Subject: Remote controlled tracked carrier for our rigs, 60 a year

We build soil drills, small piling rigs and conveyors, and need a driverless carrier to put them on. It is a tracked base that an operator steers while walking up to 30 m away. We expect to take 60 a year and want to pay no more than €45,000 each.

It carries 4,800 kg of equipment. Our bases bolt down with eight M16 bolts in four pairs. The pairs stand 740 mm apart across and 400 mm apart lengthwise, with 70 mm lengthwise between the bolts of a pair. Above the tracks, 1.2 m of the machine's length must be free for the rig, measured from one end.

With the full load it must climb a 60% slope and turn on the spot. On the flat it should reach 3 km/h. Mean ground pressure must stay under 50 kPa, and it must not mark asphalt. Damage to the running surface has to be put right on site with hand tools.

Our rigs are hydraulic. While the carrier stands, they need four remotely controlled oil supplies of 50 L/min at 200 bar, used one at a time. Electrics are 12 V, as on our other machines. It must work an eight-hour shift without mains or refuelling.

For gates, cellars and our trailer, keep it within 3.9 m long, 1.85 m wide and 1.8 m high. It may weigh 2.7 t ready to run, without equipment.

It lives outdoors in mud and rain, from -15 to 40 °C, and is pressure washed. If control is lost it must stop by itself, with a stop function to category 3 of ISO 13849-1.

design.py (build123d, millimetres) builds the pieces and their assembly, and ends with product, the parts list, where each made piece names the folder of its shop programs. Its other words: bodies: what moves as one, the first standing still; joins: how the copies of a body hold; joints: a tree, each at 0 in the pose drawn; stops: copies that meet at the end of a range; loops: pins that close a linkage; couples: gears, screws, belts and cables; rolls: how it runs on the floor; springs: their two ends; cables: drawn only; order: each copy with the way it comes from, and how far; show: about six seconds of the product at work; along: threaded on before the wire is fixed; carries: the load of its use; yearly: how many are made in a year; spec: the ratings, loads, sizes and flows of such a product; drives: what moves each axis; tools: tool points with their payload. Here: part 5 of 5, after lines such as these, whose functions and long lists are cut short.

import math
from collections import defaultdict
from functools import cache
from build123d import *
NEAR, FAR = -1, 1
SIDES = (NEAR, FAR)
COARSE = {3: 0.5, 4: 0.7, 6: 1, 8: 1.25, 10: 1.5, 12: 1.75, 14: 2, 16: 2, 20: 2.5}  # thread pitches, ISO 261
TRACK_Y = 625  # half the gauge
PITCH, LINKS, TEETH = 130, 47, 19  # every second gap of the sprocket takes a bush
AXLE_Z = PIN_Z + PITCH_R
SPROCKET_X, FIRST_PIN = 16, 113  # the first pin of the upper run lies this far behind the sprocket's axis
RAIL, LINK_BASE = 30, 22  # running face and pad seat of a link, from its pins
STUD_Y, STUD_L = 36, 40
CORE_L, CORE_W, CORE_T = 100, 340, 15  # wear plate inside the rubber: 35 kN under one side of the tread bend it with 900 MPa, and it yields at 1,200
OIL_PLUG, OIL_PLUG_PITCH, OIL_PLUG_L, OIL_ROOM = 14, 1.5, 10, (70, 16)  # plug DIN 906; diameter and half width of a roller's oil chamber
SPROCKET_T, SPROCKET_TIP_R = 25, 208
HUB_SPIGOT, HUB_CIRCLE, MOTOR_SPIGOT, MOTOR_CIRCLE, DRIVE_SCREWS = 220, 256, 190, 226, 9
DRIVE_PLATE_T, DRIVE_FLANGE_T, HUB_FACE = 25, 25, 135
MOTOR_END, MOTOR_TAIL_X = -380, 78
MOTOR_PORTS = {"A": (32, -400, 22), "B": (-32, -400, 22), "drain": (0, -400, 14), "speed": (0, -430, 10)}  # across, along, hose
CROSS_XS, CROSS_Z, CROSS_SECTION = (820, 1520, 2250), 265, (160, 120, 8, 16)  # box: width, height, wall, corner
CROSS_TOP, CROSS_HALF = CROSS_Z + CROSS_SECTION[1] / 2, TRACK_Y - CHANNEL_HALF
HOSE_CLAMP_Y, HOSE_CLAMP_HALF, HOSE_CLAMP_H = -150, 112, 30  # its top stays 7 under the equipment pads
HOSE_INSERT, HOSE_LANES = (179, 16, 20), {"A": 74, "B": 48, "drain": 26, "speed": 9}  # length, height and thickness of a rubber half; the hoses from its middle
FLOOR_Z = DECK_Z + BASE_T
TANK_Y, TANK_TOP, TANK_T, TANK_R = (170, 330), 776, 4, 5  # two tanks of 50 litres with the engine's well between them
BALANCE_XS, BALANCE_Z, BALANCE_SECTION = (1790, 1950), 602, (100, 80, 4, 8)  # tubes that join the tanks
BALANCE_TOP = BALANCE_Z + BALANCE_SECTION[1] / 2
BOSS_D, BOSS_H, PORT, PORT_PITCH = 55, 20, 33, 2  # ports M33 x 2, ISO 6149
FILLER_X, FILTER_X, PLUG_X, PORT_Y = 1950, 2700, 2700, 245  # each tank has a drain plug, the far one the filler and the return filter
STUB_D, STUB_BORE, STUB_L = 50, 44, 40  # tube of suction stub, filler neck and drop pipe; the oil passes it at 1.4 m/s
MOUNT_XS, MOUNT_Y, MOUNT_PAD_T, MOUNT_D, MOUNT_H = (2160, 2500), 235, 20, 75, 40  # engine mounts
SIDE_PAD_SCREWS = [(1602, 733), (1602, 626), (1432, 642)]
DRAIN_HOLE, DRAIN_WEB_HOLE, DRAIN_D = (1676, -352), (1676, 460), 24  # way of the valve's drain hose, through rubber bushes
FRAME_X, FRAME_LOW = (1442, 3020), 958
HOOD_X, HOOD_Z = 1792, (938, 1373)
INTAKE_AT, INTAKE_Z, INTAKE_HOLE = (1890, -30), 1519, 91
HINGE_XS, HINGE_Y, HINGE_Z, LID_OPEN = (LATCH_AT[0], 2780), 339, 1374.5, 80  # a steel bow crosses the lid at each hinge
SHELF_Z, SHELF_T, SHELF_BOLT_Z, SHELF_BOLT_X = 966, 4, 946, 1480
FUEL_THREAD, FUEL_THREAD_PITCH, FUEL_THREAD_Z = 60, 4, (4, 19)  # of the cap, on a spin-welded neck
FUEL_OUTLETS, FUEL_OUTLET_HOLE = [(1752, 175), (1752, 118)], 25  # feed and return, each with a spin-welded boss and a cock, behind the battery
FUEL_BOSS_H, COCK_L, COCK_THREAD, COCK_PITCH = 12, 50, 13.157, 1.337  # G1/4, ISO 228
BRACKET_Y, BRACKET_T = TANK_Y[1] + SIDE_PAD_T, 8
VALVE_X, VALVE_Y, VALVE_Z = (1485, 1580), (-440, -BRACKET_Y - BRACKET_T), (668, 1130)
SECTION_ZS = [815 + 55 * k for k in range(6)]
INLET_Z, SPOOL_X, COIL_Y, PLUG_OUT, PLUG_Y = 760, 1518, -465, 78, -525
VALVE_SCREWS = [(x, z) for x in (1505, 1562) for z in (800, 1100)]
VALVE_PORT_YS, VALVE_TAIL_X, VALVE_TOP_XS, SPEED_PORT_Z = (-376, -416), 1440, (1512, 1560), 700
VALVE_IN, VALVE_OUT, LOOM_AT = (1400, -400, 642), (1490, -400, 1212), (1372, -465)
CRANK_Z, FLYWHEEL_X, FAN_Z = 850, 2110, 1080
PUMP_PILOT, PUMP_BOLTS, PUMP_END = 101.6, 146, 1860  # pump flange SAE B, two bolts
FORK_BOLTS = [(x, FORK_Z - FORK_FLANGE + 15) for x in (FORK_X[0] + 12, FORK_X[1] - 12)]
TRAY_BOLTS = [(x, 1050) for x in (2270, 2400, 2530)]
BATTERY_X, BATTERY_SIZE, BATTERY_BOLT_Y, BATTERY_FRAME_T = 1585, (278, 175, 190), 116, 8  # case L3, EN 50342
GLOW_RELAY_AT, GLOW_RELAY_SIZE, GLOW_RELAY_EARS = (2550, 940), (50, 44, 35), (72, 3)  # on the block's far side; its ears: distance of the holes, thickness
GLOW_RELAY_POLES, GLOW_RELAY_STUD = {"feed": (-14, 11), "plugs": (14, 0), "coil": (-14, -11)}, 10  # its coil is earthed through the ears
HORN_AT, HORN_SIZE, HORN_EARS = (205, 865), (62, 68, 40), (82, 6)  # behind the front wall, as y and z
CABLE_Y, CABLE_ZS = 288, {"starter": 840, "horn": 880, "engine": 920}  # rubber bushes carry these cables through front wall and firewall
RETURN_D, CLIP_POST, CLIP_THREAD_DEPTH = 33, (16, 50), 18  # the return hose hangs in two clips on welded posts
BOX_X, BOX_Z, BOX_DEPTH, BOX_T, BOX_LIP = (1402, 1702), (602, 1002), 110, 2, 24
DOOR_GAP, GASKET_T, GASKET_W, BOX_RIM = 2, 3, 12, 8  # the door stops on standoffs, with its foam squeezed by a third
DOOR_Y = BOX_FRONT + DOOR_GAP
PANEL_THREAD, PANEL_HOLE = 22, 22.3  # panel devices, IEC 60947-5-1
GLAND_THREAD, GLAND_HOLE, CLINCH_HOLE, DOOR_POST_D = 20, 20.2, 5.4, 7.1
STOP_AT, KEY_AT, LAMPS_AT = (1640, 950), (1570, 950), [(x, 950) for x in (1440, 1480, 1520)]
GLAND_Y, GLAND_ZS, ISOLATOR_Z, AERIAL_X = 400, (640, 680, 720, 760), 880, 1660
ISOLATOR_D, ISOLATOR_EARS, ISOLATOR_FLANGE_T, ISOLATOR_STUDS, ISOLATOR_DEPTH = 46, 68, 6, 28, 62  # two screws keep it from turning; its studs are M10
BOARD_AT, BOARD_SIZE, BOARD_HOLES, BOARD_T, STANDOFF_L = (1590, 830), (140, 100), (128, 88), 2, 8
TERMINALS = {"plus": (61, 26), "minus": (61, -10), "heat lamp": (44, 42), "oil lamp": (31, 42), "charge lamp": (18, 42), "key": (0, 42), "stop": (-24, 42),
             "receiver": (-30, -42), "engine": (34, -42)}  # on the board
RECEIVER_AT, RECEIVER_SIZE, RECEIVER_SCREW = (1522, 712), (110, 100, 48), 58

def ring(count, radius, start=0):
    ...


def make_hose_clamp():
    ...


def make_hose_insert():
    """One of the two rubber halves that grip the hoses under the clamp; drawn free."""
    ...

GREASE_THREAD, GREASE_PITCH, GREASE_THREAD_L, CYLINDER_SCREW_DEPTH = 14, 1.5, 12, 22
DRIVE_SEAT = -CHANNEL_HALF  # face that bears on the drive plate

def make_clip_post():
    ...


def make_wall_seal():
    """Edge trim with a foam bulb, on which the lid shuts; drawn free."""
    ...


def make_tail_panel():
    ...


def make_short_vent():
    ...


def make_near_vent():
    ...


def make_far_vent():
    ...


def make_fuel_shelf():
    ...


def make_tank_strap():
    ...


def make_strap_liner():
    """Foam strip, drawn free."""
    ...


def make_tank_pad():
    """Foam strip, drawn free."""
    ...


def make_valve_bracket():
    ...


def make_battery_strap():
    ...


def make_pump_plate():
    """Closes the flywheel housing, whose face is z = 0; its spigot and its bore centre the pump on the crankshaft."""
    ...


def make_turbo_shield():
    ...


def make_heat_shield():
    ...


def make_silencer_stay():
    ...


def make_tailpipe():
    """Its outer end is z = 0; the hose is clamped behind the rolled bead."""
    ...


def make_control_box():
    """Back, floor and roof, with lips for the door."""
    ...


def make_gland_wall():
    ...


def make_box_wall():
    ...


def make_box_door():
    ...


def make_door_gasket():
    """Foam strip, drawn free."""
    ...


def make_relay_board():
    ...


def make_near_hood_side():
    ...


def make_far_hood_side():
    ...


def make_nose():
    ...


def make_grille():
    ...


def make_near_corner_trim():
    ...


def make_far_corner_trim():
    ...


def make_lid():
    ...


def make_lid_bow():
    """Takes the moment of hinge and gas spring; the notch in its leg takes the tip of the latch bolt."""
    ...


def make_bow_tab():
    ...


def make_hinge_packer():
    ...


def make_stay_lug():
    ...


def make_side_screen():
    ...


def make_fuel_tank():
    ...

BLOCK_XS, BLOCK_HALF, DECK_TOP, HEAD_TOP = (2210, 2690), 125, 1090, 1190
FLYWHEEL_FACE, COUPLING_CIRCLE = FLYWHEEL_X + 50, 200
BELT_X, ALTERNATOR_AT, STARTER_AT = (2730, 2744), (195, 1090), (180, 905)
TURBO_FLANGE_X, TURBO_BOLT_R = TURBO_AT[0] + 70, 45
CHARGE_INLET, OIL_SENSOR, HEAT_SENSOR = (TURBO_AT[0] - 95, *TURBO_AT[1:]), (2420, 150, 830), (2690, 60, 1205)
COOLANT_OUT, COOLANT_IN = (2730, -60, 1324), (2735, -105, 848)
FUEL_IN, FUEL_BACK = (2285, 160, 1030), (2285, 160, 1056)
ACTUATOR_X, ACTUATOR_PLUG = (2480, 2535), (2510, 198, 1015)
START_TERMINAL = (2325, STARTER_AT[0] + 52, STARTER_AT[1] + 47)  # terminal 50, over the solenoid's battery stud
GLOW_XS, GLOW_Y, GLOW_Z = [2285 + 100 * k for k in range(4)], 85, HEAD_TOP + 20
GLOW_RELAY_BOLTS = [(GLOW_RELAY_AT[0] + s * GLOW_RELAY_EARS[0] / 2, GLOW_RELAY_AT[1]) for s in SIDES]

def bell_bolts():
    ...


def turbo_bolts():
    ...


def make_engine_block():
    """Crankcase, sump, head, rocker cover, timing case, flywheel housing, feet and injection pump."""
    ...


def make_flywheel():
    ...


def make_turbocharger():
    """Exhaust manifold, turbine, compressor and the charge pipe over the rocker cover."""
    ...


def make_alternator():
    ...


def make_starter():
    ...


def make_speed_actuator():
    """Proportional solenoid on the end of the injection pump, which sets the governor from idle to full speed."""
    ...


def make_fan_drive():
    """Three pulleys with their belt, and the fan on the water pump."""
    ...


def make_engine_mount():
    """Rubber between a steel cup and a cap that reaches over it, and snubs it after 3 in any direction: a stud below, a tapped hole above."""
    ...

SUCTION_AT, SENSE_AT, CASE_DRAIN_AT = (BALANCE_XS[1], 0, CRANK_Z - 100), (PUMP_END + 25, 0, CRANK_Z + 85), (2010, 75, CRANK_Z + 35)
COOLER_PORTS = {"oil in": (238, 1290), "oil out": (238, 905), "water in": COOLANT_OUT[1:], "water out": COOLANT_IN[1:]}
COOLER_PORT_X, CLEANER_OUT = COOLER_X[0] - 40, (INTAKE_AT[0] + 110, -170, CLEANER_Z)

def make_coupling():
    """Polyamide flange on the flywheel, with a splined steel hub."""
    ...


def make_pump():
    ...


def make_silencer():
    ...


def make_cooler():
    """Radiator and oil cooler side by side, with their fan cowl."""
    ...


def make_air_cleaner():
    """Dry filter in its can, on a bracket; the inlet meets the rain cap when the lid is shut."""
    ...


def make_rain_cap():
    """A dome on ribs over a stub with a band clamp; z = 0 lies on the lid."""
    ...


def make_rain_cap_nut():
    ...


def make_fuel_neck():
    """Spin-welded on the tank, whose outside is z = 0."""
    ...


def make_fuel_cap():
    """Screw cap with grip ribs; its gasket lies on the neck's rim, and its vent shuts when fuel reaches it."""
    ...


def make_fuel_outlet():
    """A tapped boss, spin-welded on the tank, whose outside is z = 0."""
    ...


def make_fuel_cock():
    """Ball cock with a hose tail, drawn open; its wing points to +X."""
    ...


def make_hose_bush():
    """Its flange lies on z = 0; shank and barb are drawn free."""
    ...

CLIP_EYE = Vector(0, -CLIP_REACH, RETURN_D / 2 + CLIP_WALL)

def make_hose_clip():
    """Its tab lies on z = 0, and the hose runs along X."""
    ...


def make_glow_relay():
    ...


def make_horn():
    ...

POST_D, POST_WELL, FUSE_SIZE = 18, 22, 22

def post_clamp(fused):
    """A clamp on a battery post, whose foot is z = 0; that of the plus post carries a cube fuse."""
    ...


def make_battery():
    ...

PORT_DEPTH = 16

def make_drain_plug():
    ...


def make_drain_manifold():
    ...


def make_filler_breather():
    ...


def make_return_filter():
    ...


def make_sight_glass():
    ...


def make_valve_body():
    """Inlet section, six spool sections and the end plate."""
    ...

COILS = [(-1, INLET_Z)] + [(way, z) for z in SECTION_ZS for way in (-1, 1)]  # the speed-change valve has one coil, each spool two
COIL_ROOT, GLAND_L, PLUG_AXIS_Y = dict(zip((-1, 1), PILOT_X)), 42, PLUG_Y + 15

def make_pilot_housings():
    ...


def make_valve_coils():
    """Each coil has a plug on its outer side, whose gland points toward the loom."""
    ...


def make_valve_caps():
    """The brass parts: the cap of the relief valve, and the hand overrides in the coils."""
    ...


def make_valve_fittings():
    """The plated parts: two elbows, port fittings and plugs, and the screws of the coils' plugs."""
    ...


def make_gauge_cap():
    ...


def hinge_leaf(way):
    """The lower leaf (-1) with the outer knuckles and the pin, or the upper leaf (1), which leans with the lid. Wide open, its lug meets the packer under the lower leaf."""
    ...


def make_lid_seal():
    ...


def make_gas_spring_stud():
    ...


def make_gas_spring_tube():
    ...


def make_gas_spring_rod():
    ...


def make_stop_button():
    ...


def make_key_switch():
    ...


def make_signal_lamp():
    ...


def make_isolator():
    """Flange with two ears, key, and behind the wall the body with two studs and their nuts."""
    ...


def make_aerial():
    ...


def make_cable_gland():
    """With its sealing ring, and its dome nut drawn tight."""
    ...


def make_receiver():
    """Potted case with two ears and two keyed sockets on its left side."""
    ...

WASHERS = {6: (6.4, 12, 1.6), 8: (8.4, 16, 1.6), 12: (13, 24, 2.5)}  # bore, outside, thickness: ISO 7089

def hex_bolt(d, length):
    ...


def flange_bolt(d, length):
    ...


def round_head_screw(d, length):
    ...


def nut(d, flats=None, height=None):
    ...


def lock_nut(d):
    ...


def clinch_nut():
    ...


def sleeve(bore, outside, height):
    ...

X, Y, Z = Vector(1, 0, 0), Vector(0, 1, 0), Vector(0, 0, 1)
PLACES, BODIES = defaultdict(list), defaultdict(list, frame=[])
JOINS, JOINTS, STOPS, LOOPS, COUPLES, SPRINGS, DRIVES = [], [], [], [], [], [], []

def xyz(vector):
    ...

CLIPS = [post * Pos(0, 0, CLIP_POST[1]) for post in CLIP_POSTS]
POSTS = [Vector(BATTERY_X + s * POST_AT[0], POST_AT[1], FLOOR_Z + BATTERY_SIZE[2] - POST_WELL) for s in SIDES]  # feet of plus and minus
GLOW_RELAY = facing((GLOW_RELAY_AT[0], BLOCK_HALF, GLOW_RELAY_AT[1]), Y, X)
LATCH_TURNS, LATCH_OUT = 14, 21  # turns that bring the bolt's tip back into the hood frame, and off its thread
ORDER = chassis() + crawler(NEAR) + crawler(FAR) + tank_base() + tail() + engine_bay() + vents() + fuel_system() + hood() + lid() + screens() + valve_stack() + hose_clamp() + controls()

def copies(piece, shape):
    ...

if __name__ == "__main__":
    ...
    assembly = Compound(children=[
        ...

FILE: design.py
        *copies("Stay lug", make_stay_lug()),  # Stay lug
        *copies("Clip post", make_clip_post()),  # Clip post
        *copies("Hose bush", make_hose_bush()),  # Hose bush
        *copies("M12 washer", sleeve(*WASHERS[12])),  # M12 washer
        *copies("M12 bolt x35", hex_bolt(12, 35)),  # M12 bolt x35
        *copies("Drain manifold", make_drain_manifold()),  # Drain manifold
        *copies("Return filter", make_return_filter()),  # Return filter
        *copies("Sight glass", make_sight_glass()),  # Sight glass
        *copies("Filler breather", make_filler_breather()),  # Filler breather
        *copies("Drain plug", make_drain_plug()),  # Drain plug
        *copies("Tail panel", make_tail_panel()),  # Tail panel
        *copies("M8 flange bolt x20", flange_bolt(8, 20)),  # M8 flange bolt x20
        *copies("M8 lock nut", lock_nut(8)),  # M8 lock nut
        *copies("Engine block", make_engine_block()),  # Engine block
        *copies("Flywheel", make_flywheel()),  # Flywheel
        *copies("Turbocharger", make_turbocharger()),  # Turbocharger
        *copies("Alternator", make_alternator()),  # Alternator
        *copies("Starter", make_starter()),  # Starter
        *copies("Speed actuator", make_speed_actuator()),  # Speed actuator
        *copies("Fan drive", make_fan_drive()),  # Fan drive
        *copies("Silencer", make_silencer()),  # Silencer
        *copies("Tailpipe", make_tailpipe()),  # Tailpipe
        *copies("Heat shield", make_heat_shield()),  # Heat shield
        *copies("Silencer stay", make_silencer_stay()),  # Silencer stay
        *copies("Glow relay", make_glow_relay()),  # Glow relay
        *copies("Horn", make_horn()),  # Horn
        *copies("Hose clip", make_hose_clip()),  # Hose clip
        *copies("Turbo shield", make_turbo_shield()),  # Turbo shield
        *copies("Battery", make_battery()),  # Battery
        *copies("Plus clamp", post_clamp(True)),  # Plus clamp
        *copies("Minus clamp", post_clamp(False)),  # Minus clamp
        *copies("Battery strap", make_battery_strap()),  # Battery strap
        *copies("Cooler", make_cooler()),  # Cooler
        *copies("Engine mount", make_engine_mount()),  # Engine mount
        *copies("Coupling", make_coupling()),  # Coupling
        *copies("M8 flange bolt x25", flange_bolt(8, 25)),  # M8 flange bolt x25
        *copies("Pump plate", make_pump_plate()),  # Pump plate
        *copies("M10 flange bolt x30", flange_bolt(10, 30)),  # M10 flange bolt x30
        *copies("Pump", make_pump()),  # Pump
        *copies("M12 flange bolt x30", flange_bolt(12, 30)),  # M12 flange bolt x30
        *copies("M12 flange bolt x35", flange_bolt(12, 35)),  # M12 flange bolt x35
        *copies("Air cleaner", make_air_cleaner()),  # Air cleaner
        *copies("M6 washer", sleeve(*WASHERS[6])),  # M6 washer
        *copies("M6 bolt x12", hex_bolt(6, 12)),  # M6 bolt x12
        *copies("Fuel tank", make_fuel_tank()),  # Fuel tank
        *copies("Fuel outlet", make_fuel_outlet()),  # Fuel outlet
        *copies("Fuel cock", make_fuel_cock()),  # Fuel cock
        *copies("Fuel neck", make_fuel_neck()),  # Fuel neck
        *copies("Tank pad", make_tank_pad()),  # Tank pad
        *copies("Fuel cap", make_fuel_cap()),  # Fuel cap
        *copies("Fuel shelf", make_fuel_shelf()),  # Fuel shelf
        *copies("Tank strap", make_tank_strap()),  # Tank strap
        *copies("Strap liner", make_strap_liner()),  # Strap liner
        *copies("Nose", make_nose()),  # Nose
        *copies("Near hood side", make_near_hood_side()),  # Near hood side
        *copies("Lid seal", make_lid_seal()),  # Lid seal
        *copies("Wall seal", make_wall_seal()),  # Wall seal
        *copies("Short vent", make_short_vent()),  # Short vent
        *copies("Near vent", make_near_vent()),  # Near vent
        *copies("Far hood side", make_far_hood_side()),  # Far hood side
        *copies("Far vent", make_far_vent()),  # Far vent
        *copies("Grille", make_grille()),  # Grille
        *copies("Near corner trim", make_near_corner_trim()),  # Near corner trim
        *copies("Far corner trim", make_far_corner_trim()),  # Far corner trim
        *copies("Cushion washer", sleeve(*WASHERS[6])),  # Cushion washer
        *copies("M6 button screw x20", round_head_screw(6, 20)),  # M6 button screw x20
        *copies("M6 lock nut", lock_nut(6)),  # M6 lock nut
        *copies("Lid", make_lid()),  # Lid
        *copies("Rain cap", make_rain_cap()),  # Rain cap
        *copies("Rain cap nut", make_rain_cap_nut()),  # Rain cap nut
        *copies("Hinge lower leaf", hinge_leaf(-1)),  # Hinge lower leaf
        *copies("Hinge upper leaf", hinge_leaf(1)),  # Hinge upper leaf
        *copies("Lid bow", make_lid_bow()),  # Lid bow
        *copies("Bow tab", make_bow_tab()),  # Bow tab
        *copies("Hinge packer", make_hinge_packer()),  # Hinge packer
        *copies("M8 flange bolt x30", flange_bolt(8, 30)),  # M8 flange bolt x30
        *copies("Gas spring stud", make_gas_spring_stud()),  # Gas spring stud
        *copies("Gas spring tube", make_gas_spring_tube()),  # Gas spring tube
        *copies("Gas spring rod", make_gas_spring_rod()),  # Gas spring rod
        *copies("Side screen", make_side_screen()),  # Side screen
        *copies("M8 button screw x16", round_head_screw(8, 16)),  # M8 button screw x16
        *copies("Valve body", make_valve_body()),  # Valve body
        *copies("Pilot housings", make_pilot_housings()),  # Pilot housings
        *copies("Valve coils", make_valve_coils()),  # Valve coils
        *copies("Valve caps", make_valve_caps()),  # Valve caps
        *copies("Valve fittings", make_valve_fittings()),  # Valve fittings
        *copies("Gauge cap", make_gauge_cap()),  # Gauge cap
        *copies("Valve bracket", make_valve_bracket()),  # Valve bracket
        *copies("M10 bolt x25", hex_bolt(10, 25)),  # M10 bolt x25
        *copies("M10 bolt x20", hex_bolt(10, 20)),  # M10 bolt x20
        *copies("Hose clamp", make_hose_clamp()),  # Hose clamp
        *copies("Hose insert", make_hose_insert()),  # Hose insert
        *copies("Control box", make_control_box()),  # Control box
        *copies("Box door", make_box_door()),  # Box door
        *copies("Door gasket", make_door_gasket()),  # Door gasket
        *copies("Gland wall", make_gland_wall()),  # Gland wall
        *copies("Box wall", make_box_wall()),  # Box wall
        *copies("Standoff", sleeve(3, 4.2, STANDOFF_L)),  # Standoff
        *copies("Door post", sleeve(4, DOOR_POST_D, BOX_T + DOOR_GAP)),  # Door post
        *copies("Clinch nut", clinch_nut()),  # Clinch nut
        *copies("Cable gland", make_cable_gland()),  # Cable gland
        *copies("Gland nut", nut(GLAND_THREAD, 26, 6)),  # Gland nut
        *copies("Isolator", make_isolator()),  # Isolator
        *copies("Panel nut", nut(PANEL_THREAD, 27, 3)),  # Panel nut
        *copies("Aerial", make_aerial()),  # Aerial
        *copies("Relay board", make_relay_board()),  # Relay board
        *copies("M3 screw x6", round_head_screw(3, 6)),  # M3 screw x6
        *copies("Receiver", make_receiver()),  # Receiver
        *copies("M4 screw x8", round_head_screw(4, 8)),  # M4 screw x8
        *copies("M10 bolt x16", hex_bolt(10, 16)),  # M10 bolt x16
        *copies("Stop button", make_stop_button()),  # Stop button
        *copies("Key switch", make_key_switch()),  # Key switch
        *copies("Signal lamp", make_signal_lamp()),  # Signal lamp
    ])


# ================================================================ the product
RED, BLACK, ZINC = "#f0342c paint", "#141517 paint", "zinc steel"
S355, S235, C45 = "structural steel S355", "mild steel S235", "steel C45"


def thread(male, d, start, end, pitch=None):
    return {"male": male, "d": d, "pitch": pitch or COARSE[d], "from": xyz(start), "to": xyz(end)}


def made(material, finish, *names, **more):
    return {name: {"folder": name.lower().replace(" ", "_"), "material": material, "finish": finish, **more} for name in names}


def bought(sold_as, parts):
    """The parts of one unit, each as material, finish, grams and its threads."""
    return {name: {"bought": sold_as, "material": material, "finish": finish, "grams": grams, **({"threads": threads} if threads else {})} for name, (material, finish, grams, *threads) in parts.items()}


def flange_bolts(name, d, length, grams):
    return bought(f"hex flange bolt M{d} x {length}, class 8.8, zinc plated, DIN 6921", {name: ("steel, class 8.8", ZINC, grams, thread(True, d, Z * -2 * COARSE[d], Z * -length))})


def panel_part(name, sold_as, finish, grams):
    return bought(sold_as, {name: ("PA6", finish, grams, thread(True, PANEL_THREAD, Z * 0, Z * -8, 1.5))})


def tank_part(name, sold_as, finish, grams):
    return bought(sold_as, {name: ("steel", finish, grams, thread(True, PORT, Z * 0, Z * -PORT_DEPTH, PORT_PITCH))})


# Screws and studs in tapped steel go in with threadlocker; the nuts on bolts and studs lock themselves.
PIECES = {
    **made(S355, BLACK, "Near side channel", "Far side channel", "Inner wall", "Channel web", "Spring bulkhead", "Guide bar", "Top strip", "Skid strip", "Skid cheek", "Drive plate", "Front cross member",
           "Cross member", "Near deck beam", "Far deck beam", "Beam gusset", "Drive strut", "Drive gusset", "Motor guard", "Equipment pad", "Yoke plate", "Slide block", "Roller collar", "Idler collar"),
    **made(S355, RED, "Valve bracket"),
    **made(S235, BLACK, "Guard frame", "Guard lid", "Access cover", "Hose clamp", "Battery strap", "Tank strap", "Fuel shelf", "Side screen", "Tailpipe", "Heat shield", "Silencer stay", "Lid bow", "Bow tab", "Hinge packer"),
    **made(S235, RED, "Base plate", "Near tank shell", "Far tank shell", "Tank wall", "Tank end", "Balance tube", "Tank boss", "Foot gusset", "Mount pad", "Side pad", "Near hood frame",
           "Far hood frame", "Battery frame", "Vent lug", "Front wall", "Firewall", "Cooler wall", "Tail stay", "Tail panel", "Short vent", "Near vent", "Far vent",
           "Near tank wall", "Cross duct", "Filler neck", "Drop pipe", "Hatch ring", "Hatch cover", "Nose stay", "Suction stub", "Shelf rail", "Clip post", "Stay lug", "Control box", "Gland wall", "Box wall", "Box door"),
    **made(S235, ZINC, "End washer", "Roller shim"),
    **made(C45, ZINC, "Spring seat", "Stop tube", "Tie washer"),
    **made("phosphor bronze", "bronze", "Roller bush", "Idler bush"),
    **made("aluminium 6061-T6", "aluminium", "Pump plate"),
    **made("wear steel 450 HB", "blackened steel", "Pad core", threads=[thread(False, 12, (0, s * STUD_Y, LINK_BASE), (0, s * STUD_Y, LINK_BASE + CORE_T)) for s in SIDES]),
    **made(C45, BLACK, "Sprocket", "Roller shell", "Grease cylinder"),
    **made(C45, "steel", "Roller shaft", "Idler axle", "Tensioner ram"),
    **made("ductile iron", BLACK, "Idler", "Cylinder gland"),
    **made("spring steel", BLACK, "Recoil spring", "Inner spring"),
    **made("rubber NR", "#55565a rubber", "Track pad"),
    **made("rubber NBR", "black rubber", "Hose insert", "Hatch gasket"),
    **made("galvanised steel DX51D", ZINC, "Turbo shield"),
    **made("aluminium 5052-H32", "aluminium", "Data plate"),
    **made("PC-ABS", RED, "Near hood side", "Far hood side", "Nose", "Lid"),
    **made("ABS", "black plastic", "Grille", "Near corner trim", "Far corner trim"),
    **made("HDPE", "#26282b plastic", "Fuel tank"),
    **made("FR4", "green", "Relay board"),
    **bought(f"track chain, pitch {PITCH}, {LINKS} links, with master pin", {"Track chain": ("hardened steel", "#3a3b3e paint", 98000)}),
    **bought("planetary travel drive 7100 N m, 1:48.9, with two-speed piston motor 48 cm3, disc brake and counterbalance valve", {
        "Drive motor": ("ductile iron", BLACK, 31000, *[thread(False, 14, (x, y, DRIVE_SEAT), (x, y, DRIVE_SEAT + DRIVE_FLANGE_T)) for x, y in ring(DRIVE_SCREWS, MOTOR_CIRCLE / 2)]),
        "Drive hub": ("alloy steel", BLACK, 21000, *[thread(False, 14, (x, y, -SPROCKET_T / 2), (x, y, -SPROCKET_T / 2 - DRIVE_FLANGE_T)) for x, y in ring(DRIVE_SCREWS, HUB_CIRCLE / 2)]),
        "Drive rotor": ("hardened steel", "steel", 5500), "Drive carrier": ("hardened steel", "steel", 4500), "Drive brake": ("hardened steel", "steel", 2000), "Drive seal": ("cast iron", "steel", 600),
        "Hub bearing inner ring": ("bearing steel", "steel", 750), "Hub bearing outer ring": ("bearing steel", "steel", 500), "Drive tag": ("aluminium", "aluminium", 6)}),
    **bought("metal face seal 58 x 73 x 22 for a housing of 80, half with its NBR toric", {"Roller seal ring": ("cast iron", "steel", 75)}),
    **bought("metal face seal 68 x 83 x 22 for a housing of 90, half with its NBR toric", {"Idler seal ring": ("cast iron", "steel", 88)}),
    **bought("taper screw plug DIN906 M14x1.5, steel, hexagon socket 7", {"Oil plug": (S235, "blackened steel", 9.4, thread(True, OIL_PLUG, Z * 0, Z * -OIL_PLUG_L, OIL_PLUG_PITCH))}),
    **bought("hydraulic piston seal 40 x 50 x 7, polyurethane u-cup with back-up ring, 600 bar", {"Rod seal": ("TPU rubber", "blue rubber", 5)}),
    **bought("press-in rod wiper 40 x 50 x 5/8, polyurethane lip in a steel case", {"Rod wiper": ("TPU rubber", "blue rubber", 8)}),
    **bought("track adjuster grease valve M14 x 1.5 with ball check and bleed screw, 700 bar", {"Grease nipple": ("steel", ZINC, 80, thread(True, GREASE_THREAD, Z * 0, Z * -GREASE_THREAD_L, GREASE_PITCH))}),
    **bought(f"stud M12 x {STUD_L}, class 10.9, zinc flake, DIN 976", {"M12 stud": ("steel, class 10.9", ZINC, 29, thread(True, 12, Z * 0, Z * -STUD_L))}),
    **bought("diesel engine, 4 cylinders, 2.2 l, turbocharged, 37 kW, 900 to 2600 rpm, housing SAE 5, with fuel filter, stop solenoid, 12 V speed actuator, 12 V starter and 60 A alternator", {
        "Engine block": ("cast iron", "dark grey paint", 148000, *[thread(False, 10, (FLYWHEEL_X, y, z), (FLYWHEEL_X + 22, y, z)) for y, z in bell_bolts()],
                         *[thread(False, 8, (x, -BLOCK_HALF, z), (x, 16 - BLOCK_HALF, z)) for x, z in TRAY_BOLTS + FORK_BOLTS],
                         *[thread(False, 6, (x, BLOCK_HALF, z), (x, BLOCK_HALF - 12, z)) for x, z in GLOW_RELAY_BOLTS]),
        "Flywheel": ("cast iron", "steel", 16000, *[thread(False, 8, (FLYWHEEL_FACE, y, CRANK_Z + z), (FLYWHEEL_FACE + 20, y, CRANK_Z + z)) for y, z in ring(6, COUPLING_CIRCLE / 2)]),
        "Turbocharger": ("cast iron", "cast iron", 12000, *[thread(False, 8, (TURBO_FLANGE_X, y, z), (TURBO_FLANGE_X - 12, y, z)) for y, z in turbo_bolts()]),
        "Alternator": ("aluminium", "aluminium", 4500), "Starter": ("steel", BLACK, 5000), "Speed actuator": ("steel", BLACK, 650), "Fan drive": ("steel", BLACK, 5500)}),
    **bought("captive engine mount 75 x 40 for vehicles, steel snubber cap, travel 3 mm, stud and tapped hole M12",
             {"Engine mount": ("steel", "black", 520, thread(True, 12, Z * 0, Z * -16), thread(False, 12, Z * MOUNT_H, Z * (MOUNT_H - 19)))}),
    **bought("flywheel flange coupling SAE 6.5, spline 13T 16/32, 300 N m", {"Coupling": ("PA6-GF30", "black plastic", 1400)}),
    **bought("axial piston pump 51 cm3, self-priming to 2700 rpm, load sensing with power limit, 250 bar, flange SAE B", {"Pump": ("cast iron", BLACK, 21000)}),
    **bought("exhaust silencer 130 x 415, pipes 50", {"Silencer": ("mild steel", "blackened steel", 3400)}),
    **bought("combined radiator and oil cooler 525 x 515 x 100, with fan cowl and thermostatic oil bypass", {"Cooler": ("aluminium", BLACK, 19000)}),
    **bought("dry air cleaner 170 x 320 with bracket, 3 m3/min", {"Air cleaner": ("PP", "black plastic", 2200)}),
    **bought("air intake rain cap 245 with bulkhead stub M90 x 2", {"Rain cap": ("PP", "#3c4046 plastic", 450, thread(True, INTAKE_HOLE - 1, Z * 0, Z * -25, 2)),
                                                                    "Rain cap nut": ("PP", "black plastic", 35, thread(False, INTAKE_HOLE - 1, Z * 0, Z * 12, 2))}),
    **bought("screw-on fuel cap 105, thread 60 x 4, with NBR gasket and roll-over vent",
             {"Fuel cap": ("PA6", "black plastic", 110, thread(False, FUEL_THREAD, Z * FUEL_THREAD_Z[0], Z * FUEL_THREAD_Z[1], FUEL_THREAD_PITCH))}),
    **bought("spin-weld filler neck, thread 60 x 4, for a hole of 50", {"Fuel neck": ("HDPE", "black plastic", 30, thread(True, FUEL_THREAD, Z * FUEL_THREAD_Z[0], Z * FUEL_THREAD_Z[1], FUEL_THREAD_PITCH))}),
    **bought("spin-weld boss G1/4, for a hole of 25", {"Fuel outlet": ("HDPE", "black plastic", 13, thread(False, COCK_THREAD, Z * FUEL_BOSS_H, Z * 0, COCK_PITCH))}),
    **bought("diesel fuel cock G1/4, quarter turn, hose tail 8", {"Fuel cock": ("brass", "nickel", 75, thread(True, COCK_THREAD, Z * 0, Z * -9, COCK_PITCH))}),
    **bought("self-adhesive closed-cell foam strip 20 x 8, NBR", {"Tank pad": ("foam", "black rubber", 9)}),

    **bought("self-adhesive closed-cell foam strip 30 x 6, NBR", {"Strap liner": ("foam", "black rubber", 42)}),
    **bought("starter battery 12 V 74 Ah 680 A, case L3", {"Battery": ("PP", "black plastic", 17500)}),
    **bought("battery post clamp with cube fuse 300 A and cover", {"Plus clamp": ("brass", "red plastic", 140)}),
    **bought("battery post clamp with cover", {"Minus clamp": ("brass", "black plastic", 90)}),
    **bought("push-in hose bush 24 x 19, NBR, for walls to 16 mm", {"Hose bush": ("rubber NBR", "black rubber", 6)}),
    **bought("rubber-lined P-clip 33 x 20 for M8, zinc plated, DIN 3016-1", {"Hose clip": ("steel", ZINC, 36)}),
    **bought("glow plug relay 12 V 70 A with strip fuse 50 A, sealed, for engine mounting, coil earthed through its bracket", {"Glow relay": ("PA6", "black plastic", 130)}),
    **bought("electronic horn and travel alarm 12 V 0.5 A, 107 dB, IP67, 102 x 68 x 40", {"Horn": ("PA6", "black plastic", 220)}),
    **tank_part("Drain plug", "hexagon plug M33 x 2 with O-ring, ISO 6149-4", ZINC, 230),
    **tank_part("Drain manifold", "drain manifold M33 x 2, four ports G1/4", ZINC, 450),
    **tank_part("Filler breather", "filler breather M33 x 2, 10 micron", "chrome", 300),
    **tank_part("Return filter", "spin-on return filter M33 x 2, 130 L/min, 10 micron, with bypass valve 1.7 bar", "white paint", 1900),
    **tank_part("Sight glass", "oil sight glass M33 x 2", "aluminium", 70),
    **bought("proportional valve stack, load sensing, six sections of 65 L/min, 25 MPa, 13 coils 12 V 1.5 A with plugs", {
        "Valve body": ("cast iron", "#45403f paint", 23000, *[thread(False, 10, (x, VALVE_Y[1], z), (x, VALVE_Y[1] - 22, z)) for x, z in VALVE_SCREWS]),
        "Pilot housings": ("cast iron", "#24468f paint", 8400), "Valve coils": ("PA6", "black plastic", 5400), "Valve caps": ("brass", "brass", 470),
        "Valve fittings": ("steel", "#d8d4b8 paint", 2100), "Gauge cap": ("PP", "#a8322a plastic", 5)}),
    **bought("screw-on hinge 60 x 64 x 5, stainless, with stop lug, for M6", {"Hinge lower leaf": ("stainless steel", BLACK, 130), "Hinge upper leaf": ("stainless steel", BLACK, 95)}),
    **bought("gas spring 6/15, stroke 100, length 265, 200 N, ball sockets", {
        "Gas spring stud": ("zinc steel", ZINC, 6, thread(True, 6, Z * 0, Z * -10)), "Gas spring tube": (S235, "black paint", 70), "Gas spring rod": ("steel C35", "chrome", 36)}),
    **bought("rubber washer 6.4 x 12 x 1.6, EPDM", {"Cushion washer": ("rubber EPDM", "black rubber", 0.2)}),
    **bought("self-adhesive soft foam strip 6 x 4, EPDM", {"Lid seal": ("foam", "black rubber", 3)}),
    **bought("clip-on edge seal with foam bulb 10, EPDM, for sheet of 4", {"Wall seal": ("foam", "black rubber", 90)}),
    **bought("self-adhesive closed-cell foam strip 12 x 3, EPDM", {"Door gasket": ("foam", "black rubber", 7)}),
    **bought("radio receiver 433 MHz, 12 V, 13 proportional outputs of 2 A, 6 switched outputs, two stop relays with read-back input, IP67", {"Receiver": ("PA6", "yellow plastic", 650)}),
    **panel_part("Aerial", "whip aerial 433 MHz, foot M22", "black plastic", 60),
    **panel_part("Stop button", "compact emergency stop button M22, twist release, 2 NC, 10 A", "red plastic", 55),
    **panel_part("Key switch", "ignition key switch M22, off-on-start, separate start contact, 12 V 20 A", "chrome", 70),
    **panel_part("Signal lamp", "LED warning lamp M22, 12 V 20 mA", "orange plastic", 18),
    **bought("battery isolator switch with key, two-screw flange, studs M10, 12 V, 150 A, 750 A for cranking", {"Isolator": ("PA6", "red plastic", 190)}),
    **bought("nylon gland M20 x 1.5 with lock nut, for cables of 7 to 13 mm, IP68", {
        "Cable gland": ("PA6", "black plastic", 13, thread(True, GLAND_THREAD, Z * 0, Z * -8, 1.5)),
        "Gland nut": ("PA6", "black plastic", 2, thread(False, GLAND_THREAD, Z * 0, Z * 6, 1.5))}),
    **bought("serrated flange nut M12, class 10, zinc plated, DIN 6923", {"M12 flange nut": ("steel, class 10", ZINC, 22.3, thread(False, 12, Z * 0, Z * 12))}),
    **bought("thin panel nut M22x1.5, hexagon 27, 3 thick, brass", {"Panel nut": ("brass", "nickel", 7, thread(False, PANEL_THREAD, Z * 0, Z * 3, 1.5))}),
    **flange_bolts("M8 flange bolt x16", 8, 16, 16), **flange_bolts("M8 flange bolt x20", 8, 20, 17),
    **flange_bolts("M8 flange bolt x25", 8, 25, 19), **flange_bolts("M8 flange bolt x30", 8, 30, 21),
    **flange_bolts("M10 flange bolt x30", 10, 30, 33), **flange_bolts("M12 flange bolt x30", 12, 30, 50), **flange_bolts("M12 flange bolt x35", 12, 35, 54),
    **{name: {"bought": sold_as, "finish": finish} for finish, parts in {
        ZINC: {"M20 bolt x200": "ISO4017 M20x200", "M16 bolt x40": "ISO4017 M16x40", "M12 bolt x35": "ISO4017 M12x35", "M10 bolt x25": "ISO4017 M10x25", "M10 bolt x20": "ISO4017 M10x20", "M10 bolt x16": "ISO4017 M10x16",
               "M6 bolt x12": "ISO4017 M6x12", "M8 lock nut": "ISO7040 M8", "M6 lock nut": "ISO7040 M6",
               "M12 washer": "ISO7089 M12", "M8 washer": "ISO7089 M8", "M6 washer": "ISO7089 M6",
               "M4 screw x8": "ISO7045 M4x8", "Clinch nut": "CLINCH M4", "Door post": f"STANDOFF M4x{BOX_T + DOOR_GAP}", "M3 screw x6": "ISO7045 M3x6", "Standoff": f"STANDOFF M3x{STANDOFF_L}", "Rivet": "RIVET 4x9"},
        "blackened steel": {"M14 socket screw x45": "ISO4762 M14x45", "M12 socket screw x45": "ISO4762 M12x45", "M8 socket screw x40": "ISO4762 M8x40", "M8 socket screw x30": "ISO4762 M8x30",
                            "M10 set screw x25": "ISO4026 M10x25", "M8 button screw x16": "ISO7380 M8x16", "M6 button screw x20": "ISO7380 M6x20"},
    }.items() for name, sold_as in parts.items()},
}


def run(diameter, start, leaving, *points, finish="black rubber"):
    """A hose or cable from start; after its points comes the way in which it arrives at the last."""
    spots = [Vector(p) for p in (start, *points[:-1])]
    ways = [leaving, *[(b - a).normalized() + (c - b).normalized() for a, b, c in zip(spots, spots[1:], spots[2:])], points[-1]]
    return {"d": diameter, "finish": finish, "through": [["frame", xyz(at), xyz(Vector(way).normalized())] for at, way in zip(spots, ways)]}


def drive_hoses(side):
    """Two working hoses, the speed pilot line and the case drain of one drive, side by side under the hose clamp."""
    hoses, k, low = [], SIDES.index(side), CROSS_TOP + HOSE_INSERT[1]
    for port, (across, along, hose) in MOTOR_PORTS.items():
        lane, y = HOSE_CLAMP_Y + side * HOSE_LANES[port], VALVE_PORT_YS[(port == "A") if port != "speed" else 1 - k]
        if port == "drain":
            head = [(BALANCE_XS[0], side * 19, 715), Y * side, (1720, side * 112, 690), (1420, side * 118, 660), (1240, lane * 0.6 + side * 40, 500)]
        else:
            z, reach = (SPEED_PORT_Z, 90) if port == "speed" else (SECTION_ZS[k], 130 + 45 * k)
            head = [(VALVE_TAIL_X, y, z), -X, (VALVE_TAIL_X - reach, y + 50, z - 70), (VALVE_TAIL_X - reach - 110, (y + 2 * lane) / 3, 520 + 30 * k)]
        end = Vector(SPROCKET_X + MOTOR_TAIL_X, side * (TRACK_Y + along), AXLE_Z - side * across)
        clamped = [(CROSS_XS[0] + x, lane, low) for x in (50, 0, -50)]
        hoses.append(run(hose, *head, (1010, lane, low + 25), *clamped, (640, lane + (end.Y - lane) / 10, low - 2), (330, end.Y, end.Z), end, -X))
    return hoses


def through_gland(k):
    """Points along the bore of a gland, from inside the control box outward."""
    return [(BOX_X[0] + x, GLAND_Y, GLAND_ZS[k]) for x in (40, 22, -30, -50)]


def through_bushes(name, *walls):
    """Points along a cable's bushes in the walls at these x."""
    return [(wall + x, CABLE_Y, CABLE_ZS[name]) for wall in walls for x in (-30, -5, 15, 35)]


def glow_pole(name):
    return (GLOW_RELAY * Pos(*GLOW_RELAY_POLES[name], GLOW_RELAY_SIZE[2] + GLOW_RELAY_STUD)).position


def terminal(name, lift=0):
    x, y = TERMINALS[name]
    return (BOARD_AT[0] - x, BRACKET_Y + STANDOFF_L + BOARD_T + lift, BOARD_AT[1] + y)


def cooler_port(name):
    return (COOLER_PORT_X, *COOLER_PORTS[name])


PLUS, MINUS = POSTS[0] + (-FUSE_SIZE / 2, 0, POST_WELL + FUSE_SIZE / 2), POSTS[1] + Z * POST_WELL
STUDS = [(BOX_X[0] + ISOLATOR_DEPTH, GLAND_Y + s * ISOLATOR_STUDS / 2, ISOLATOR_Z) for s in SIDES]
SOCKETS = [(RECEIVER_AT[0] + RECEIVER_SIZE[0] / 2 + 12, BRACKET_Y + BOX_T + 32, RECEIVER_AT[1] + s * 22) for s in SIDES]
LOOM_END = (LOOM_AT[0] - 20, LOOM_AT[1] - 25, 700)
CLIP_EYES = [(clip * Pos(CLIP_EYE)).position for clip in CLIPS]
SOLENOID_STUD = (2330, STARTER_AT[0] + 52, STARTER_AT[1] + 30)

# Supply rails:
#   12 V battery rail: battery 74 Ah and alternator 60 A, through a fuse of 300 A on the plus post and the isolator, 35 mm2 to the starter (250 A while cranking) and 10 mm2 to the relay board.
#   12 V keyed rail, fuse 3 A: behind the key switch; feeds the receiver (0.3 A), the lamps, the horn, relay K3 and the two stop channels.
#   12 V drive rail, fuse 15 A: behind the relays K1 and K4 in series, with a freewheel diode; feeds the receiver's outputs (13 valve coils of 1.5 A, at most five at once) through the
#   valve loom, the fuel solenoid (1 A), the speed actuator (1.5 A), and the start contacts of key and receiver.
#   Oil: at 2,600 rpm the pump gives 125 L/min, limited to 30 kW, at up to 220 bar.
# Loads and inputs:
#   Each travel motor: one spool section with two coils, two working hoses, a speed pilot line and a drain. Its brake closes by springs when the spool centres.
#   Starter solenoid (12 A, fuse 15 A) on relay K2 and the glow relay's coil (0.3 A, fuse 5 A) on relay K3, through the engine loom. The fan is driven by the engine's belt.
#   Four glow plugs (48 A cold): from the starter's battery stud through the glow relay (70 A, strip fuse 50 A) and 6 mm2, and back through the block and its earth strap.
#   Horn (0.5 A): on a switched output of the receiver, through two cores of the valve loom. It sounds before each start, while the tracks run, and from the transmitter.
#   Speed actuator: on a proportional output of the receiver, through the engine loom; without a signal the engine idles.
#   Oil pressure and coolant switches, and the alternator's D+: through the engine loom to the three lamps; a resistor beside the charge lamp excites the alternator.
#   Stop: each channel runs through one contact of the stop button and one stop relay of the receiver to the coil of K1 or K4. The receiver reads back the link between the two and the
#   drive rail, and won't start with a welded contact. The button, the transmitter's own stop or loss of radio drops both: the spools centre, the brakes close, the engine stops and can't be cranked.
# The pressure hoses are compact ones, which bend to a radius of 90 at 12 bore and of 120 at 19 bore; the return hose bends to 150.
# Hoses reach over their tails and are crimped or clamped there, but are drawn from mouth to mouth
CABLES = [
    *drive_hoses(NEAR), *drive_hoses(FAR),
    run(27, (PUMP_END, 0, CRANK_Z), -X, (1600, -50, 835), (1395, -65, 820), (1270, -145, 790), (1240, -315, 715), (1290, -380, 670), VALVE_IN, X),  # pump to valve, 19 bore
    run(RETURN_D, VALVE_OUT, -X, (1350, -400, 1150), (1285, -370, 965), (1300, -225, 850), (1440, -30, 862), CLIP_EYES[0], (1800, 72, 870),
        (2010, 205, 1040), (2160, 243, 1152), CLIP_EYES[1], (2400, 246, 1256), (2650, 238, 1288), cooler_port("oil in"), X),  # return, 25 bore
    run(RETURN_D, cooler_port("oil out"), -X, (FILTER_X + 48, *COOLER_PORTS["oil out"]), -X),
    run(STUB_D, (*SUCTION_AT[:2], BALANCE_TOP + STUB_L), Z, SUCTION_AT, Z),  # a hump hose, which lets the engine shake
    run(10, SENSE_AT, -X, (1780, -40, 895), (1440, -125, 862), (1375, -270, 900), (1410, -396, 940), (VALVE_X[0], -396, 952), X),  # load signal
    run(14, CASE_DRAIN_AT, Y, (1960, 135, 830), (1890, 45, 730), (BALANCE_XS[0] + 19, 0, 715), -X),
    run(14, (VALVE_X[1], -364, 785), X, (1660, -355, 755), (1712, -352, 660), (1680, -352, 595), (*DRAIN_HOLE, 560), (*DRAIN_HOLE, 530), (1676, -358, 490), (1676, -332, DRAIN_WEB_HOLE[1] + 1), (1676, -300, DRAIN_WEB_HOLE[1]), (1700, -200, 465),
        (1950, -100, 490), (2075, -100, 560), (2040, -90, 690), (1880, -70, 700), (BALANCE_XS[0] + 17, -9, 700), -X + Y / 2),  # the valve's pilot drain
    run(10, (*FUEL_OUTLETS[0], SHELF_Z - FUEL_BOSS_H - COCK_L), -Z, (1800, 168, 862), (2000, 172, 945), (2180, 172, 1020), FUEL_IN, X),
    run(10, (*FUEL_OUTLETS[1], SHELF_Z - FUEL_BOSS_H - COCK_L), -Z, (1800, 122, 862), (1990, 125, 945), (2120, 128, 1035), FUEL_BACK, X),
    run(38, CLEANER_OUT, X, CHARGE_INLET, X),
    run(34, COOLANT_OUT, X, cooler_port("water in"), X), run(34, COOLANT_IN, X, cooler_port("water out"), X),  # hump hoses too
    run(12, PLUS, -X, (1370, 85, 740), (1285, 200, GLAND_ZS[0] + 30), (1285, 345, GLAND_ZS[0]), *through_gland(0)[::-1], (1540, 410, 675), (1545, 420, 812), STUDS[1], -X, finish="red rubber"),
    run(12, STUDS[0], X, (1510, 392, 830), (1502, 405, 722), *through_gland(1), (1322, 394, 680), (1282, 355, 694), (1282, 305, 765), (1345, CABLE_Y, 830),
        *through_bushes("starter", FRAME_X[0], HOOD_X), (2060, 295, 868), (2290, 292, 860), (2412, 268, 880), SOLENOID_STUD, -X, finish="red rubber"),
    run(8, SOLENOID_STUD, X, (2440, 232, 985), (2510, 205, 1075), (2556, *ALTERNATOR_AT), X, finish="red rubber"),
    run(12, MINUS, Z, (1752, 66, 794), (1950, 110, 780), (2050, 195, 825), (FLYWHEEL_X + 10, 200, 856), X),  # earth straps of engine and frame
    run(8, MINUS, Z, (1690, 115, 770), (1640, 135, 680), (BATTERY_X + 14, BATTERY_BOLT_Y + 4, FLOOR_Z + BATTERY_FRAME_T + 8), -Z - X),
    run(12, SOCKETS[0], X, (1658, 407, 729), (1620, 440, 787), (1490, 418, 734), *through_gland(2), (1215, 320, 700), (1205, 0, 620), (1260, -380, 600), (1330, -480, 630), LOOM_END, Z),  # valve loom
    *[run(5, (SPOOL_X + way * PLUG_OUT - GLAND_L, PLUG_AXIS_Y, z), -X, *[(1500, PLUG_AXIS_Y + 4, z - 16), (1420, PLUG_AXIS_Y + 8, z - 27)] * (way > 0),
          (LOOM_END[0], LOOM_END[1] - 4 * way, z - 52), -Z) for way, z in COILS],
    run(12, LOOM_END, Z, (*LOOM_END[:2], SECTION_ZS[-1] - 40), Z),
    run(12, terminal("engine"), Y, (1500, 405, 768), *through_gland(3), (1322, 397, 765), (1284, 372, 803), (1295, 318, 878), (1355, 291, 915),
        *through_bushes("engine", FRAME_X[0], HOOD_X), (1960, 290, 920), (2080, 240, 950), (2200, 215, 1000), (2290, 200, 1000), (2330, 190, 1000), X - Y),  # engine loom
    run(4, (2400, 190, 1000), Y, (2420, 225, 940), (2420, 200, 845), OIL_SENSOR, -Y), run(4, (2470, 170, 1070), Z, (2560, 175, 1210), (2670, 80, 1260), HEAT_SENSOR, -Z),
    run(4, (2455, 190, 1010), Y, (2484, 226, 1012), ACTUATOR_PLUG, -Y),
    run(4, (2435, 190, 1045), Y, (2490, 238, 1075), (2570, ALTERNATOR_AT[0] + 30, ALTERNATOR_AT[1]), X),  # D+
    run(5, (2365, 190, 1000), Y, (2372, 222, 978), START_TERMINAL, -X),  # starter solenoid
    run(4, (2460, 175, 985), -Z, (2480, 192, 958), (2515, 200, 953), glow_pole("coil"), -Y),
    run(6, SOLENOID_STUD, X, (2440, 243, 940), (2520, 215, 930), glow_pole("feed"), -Y, finish="red rubber"),
    run(6, glow_pole("plugs"), Y, (2563, 198, 960), (2550, 170, 1050), (2545, 166, 1160), (2555, 135, 1203), (GLOW_XS[-1] - 25, GLOW_Y + 6, GLOW_Z - 4), -Y, finish="red rubber"),
    run(5, through_gland(2)[-1], -X, (1326, 380, 728), (1322, 325, 800), (1360, 292, 870), *through_bushes("horn", FRAME_X[0]),
        (1505, 278, 880), (1510, 245, 880), (FRAME_X[0] + HORN_SIZE[2], HORN_AT[0] + 27, HORN_AT[1] + 15), -X),  # horn, off the valve loom
    run(6, STUDS[0], X, (1508, 390, 874), terminal("plus"), -Y, finish="red rubber"),
    run(6, terminal("minus"), Y, (1570, 412, 800), (1610, 410, 780), (SIDE_PAD_SCREWS[0][0], BRACKET_Y + BOX_T + 6, SIDE_PAD_SCREWS[0][1] + 12), -Y - Z),  # to the frame
    run(8, terminal("receiver"), Y, (1642, 392, 764), SOCKETS[1], -X),
    *[run(4, (x, DOOR_Y + BOX_T - 44, z), -Y, (x, 385, z - 20), Vector(terminal(name, 30)) + Z * 18, terminal(name), -Y)
      for name, (x, z) in zip(("heat lamp", "oil lamp", "charge lamp", "key", "stop"), [*LAMPS_AT, KEY_AT, STOP_AT])],
    run(4, (AERIAL_X, GLAND_Y, BOX_Z[1] - 16), -Z, (1682, 395, 930), (1682, 392, 760), (1620, 385, 714), (RECEIVER_AT[0] + RECEIVER_SIZE[0] / 2, 380, RECEIVER_AT[1]), -X),
]

PAYLOAD = 4800
TURN = TEETH / 2 * PITCH  # travel for one turn of a sprocket


def drive(near, far, seconds):
    return {"move": {"near track": near, "far track": far, "roll": (near + far) / 720 * TURN}, "seconds": seconds}


product = {
    "name": "Remote controlled tracked carrier",
    "yearly": 60,
    "pieces": PIECES,
    "bodies": dict(BODIES),
    "joins": JOINS,
    "joints": JOINTS,
    "stops": STOPS,
    "loops": LOOPS,
    "couples": COUPLES,
    "springs": SPRINGS,
    "drives": DRIVES,
    "tools": [{"on": "Front cross member-1", "at": [CROSS_XS[0], 0, CROSS_TOP], "payload_kg": PAYLOAD}],
    "carries": [{"on": [f"Equipment pad-{k}" for k in range(1, 5)], "newtons": round(PAYLOAD * 9.81)}],
    "rolls": {"along": [1, 0, 0], "wheels": []},  # it runs on its own chains, and no wheel touches the floor
    "cables": CABLES,
    "order": ORDER,
    "show": [drive(-400, -400, 2), drive(-220, -580, 1.2), drive(0, 0, 2), {"move": {"latch bolt": 360 * LATCH_TURNS}, "seconds": 0.3}, {"move": {"lid": LID_OPEN}, "seconds": 0.8}],
    "spec": {"grams": 2200000, "size": [3490, 1650, 1620], "volts": 12,
             "flows": [{"of": "oil", "bar": 0.3, "in": [FILTER_X, PORT_Y, TANK_TOP - 20], "out": [BALANCE_XS[1], 0, BALANCE_TOP + STUB_L - 10], "bore": 40}]},
}
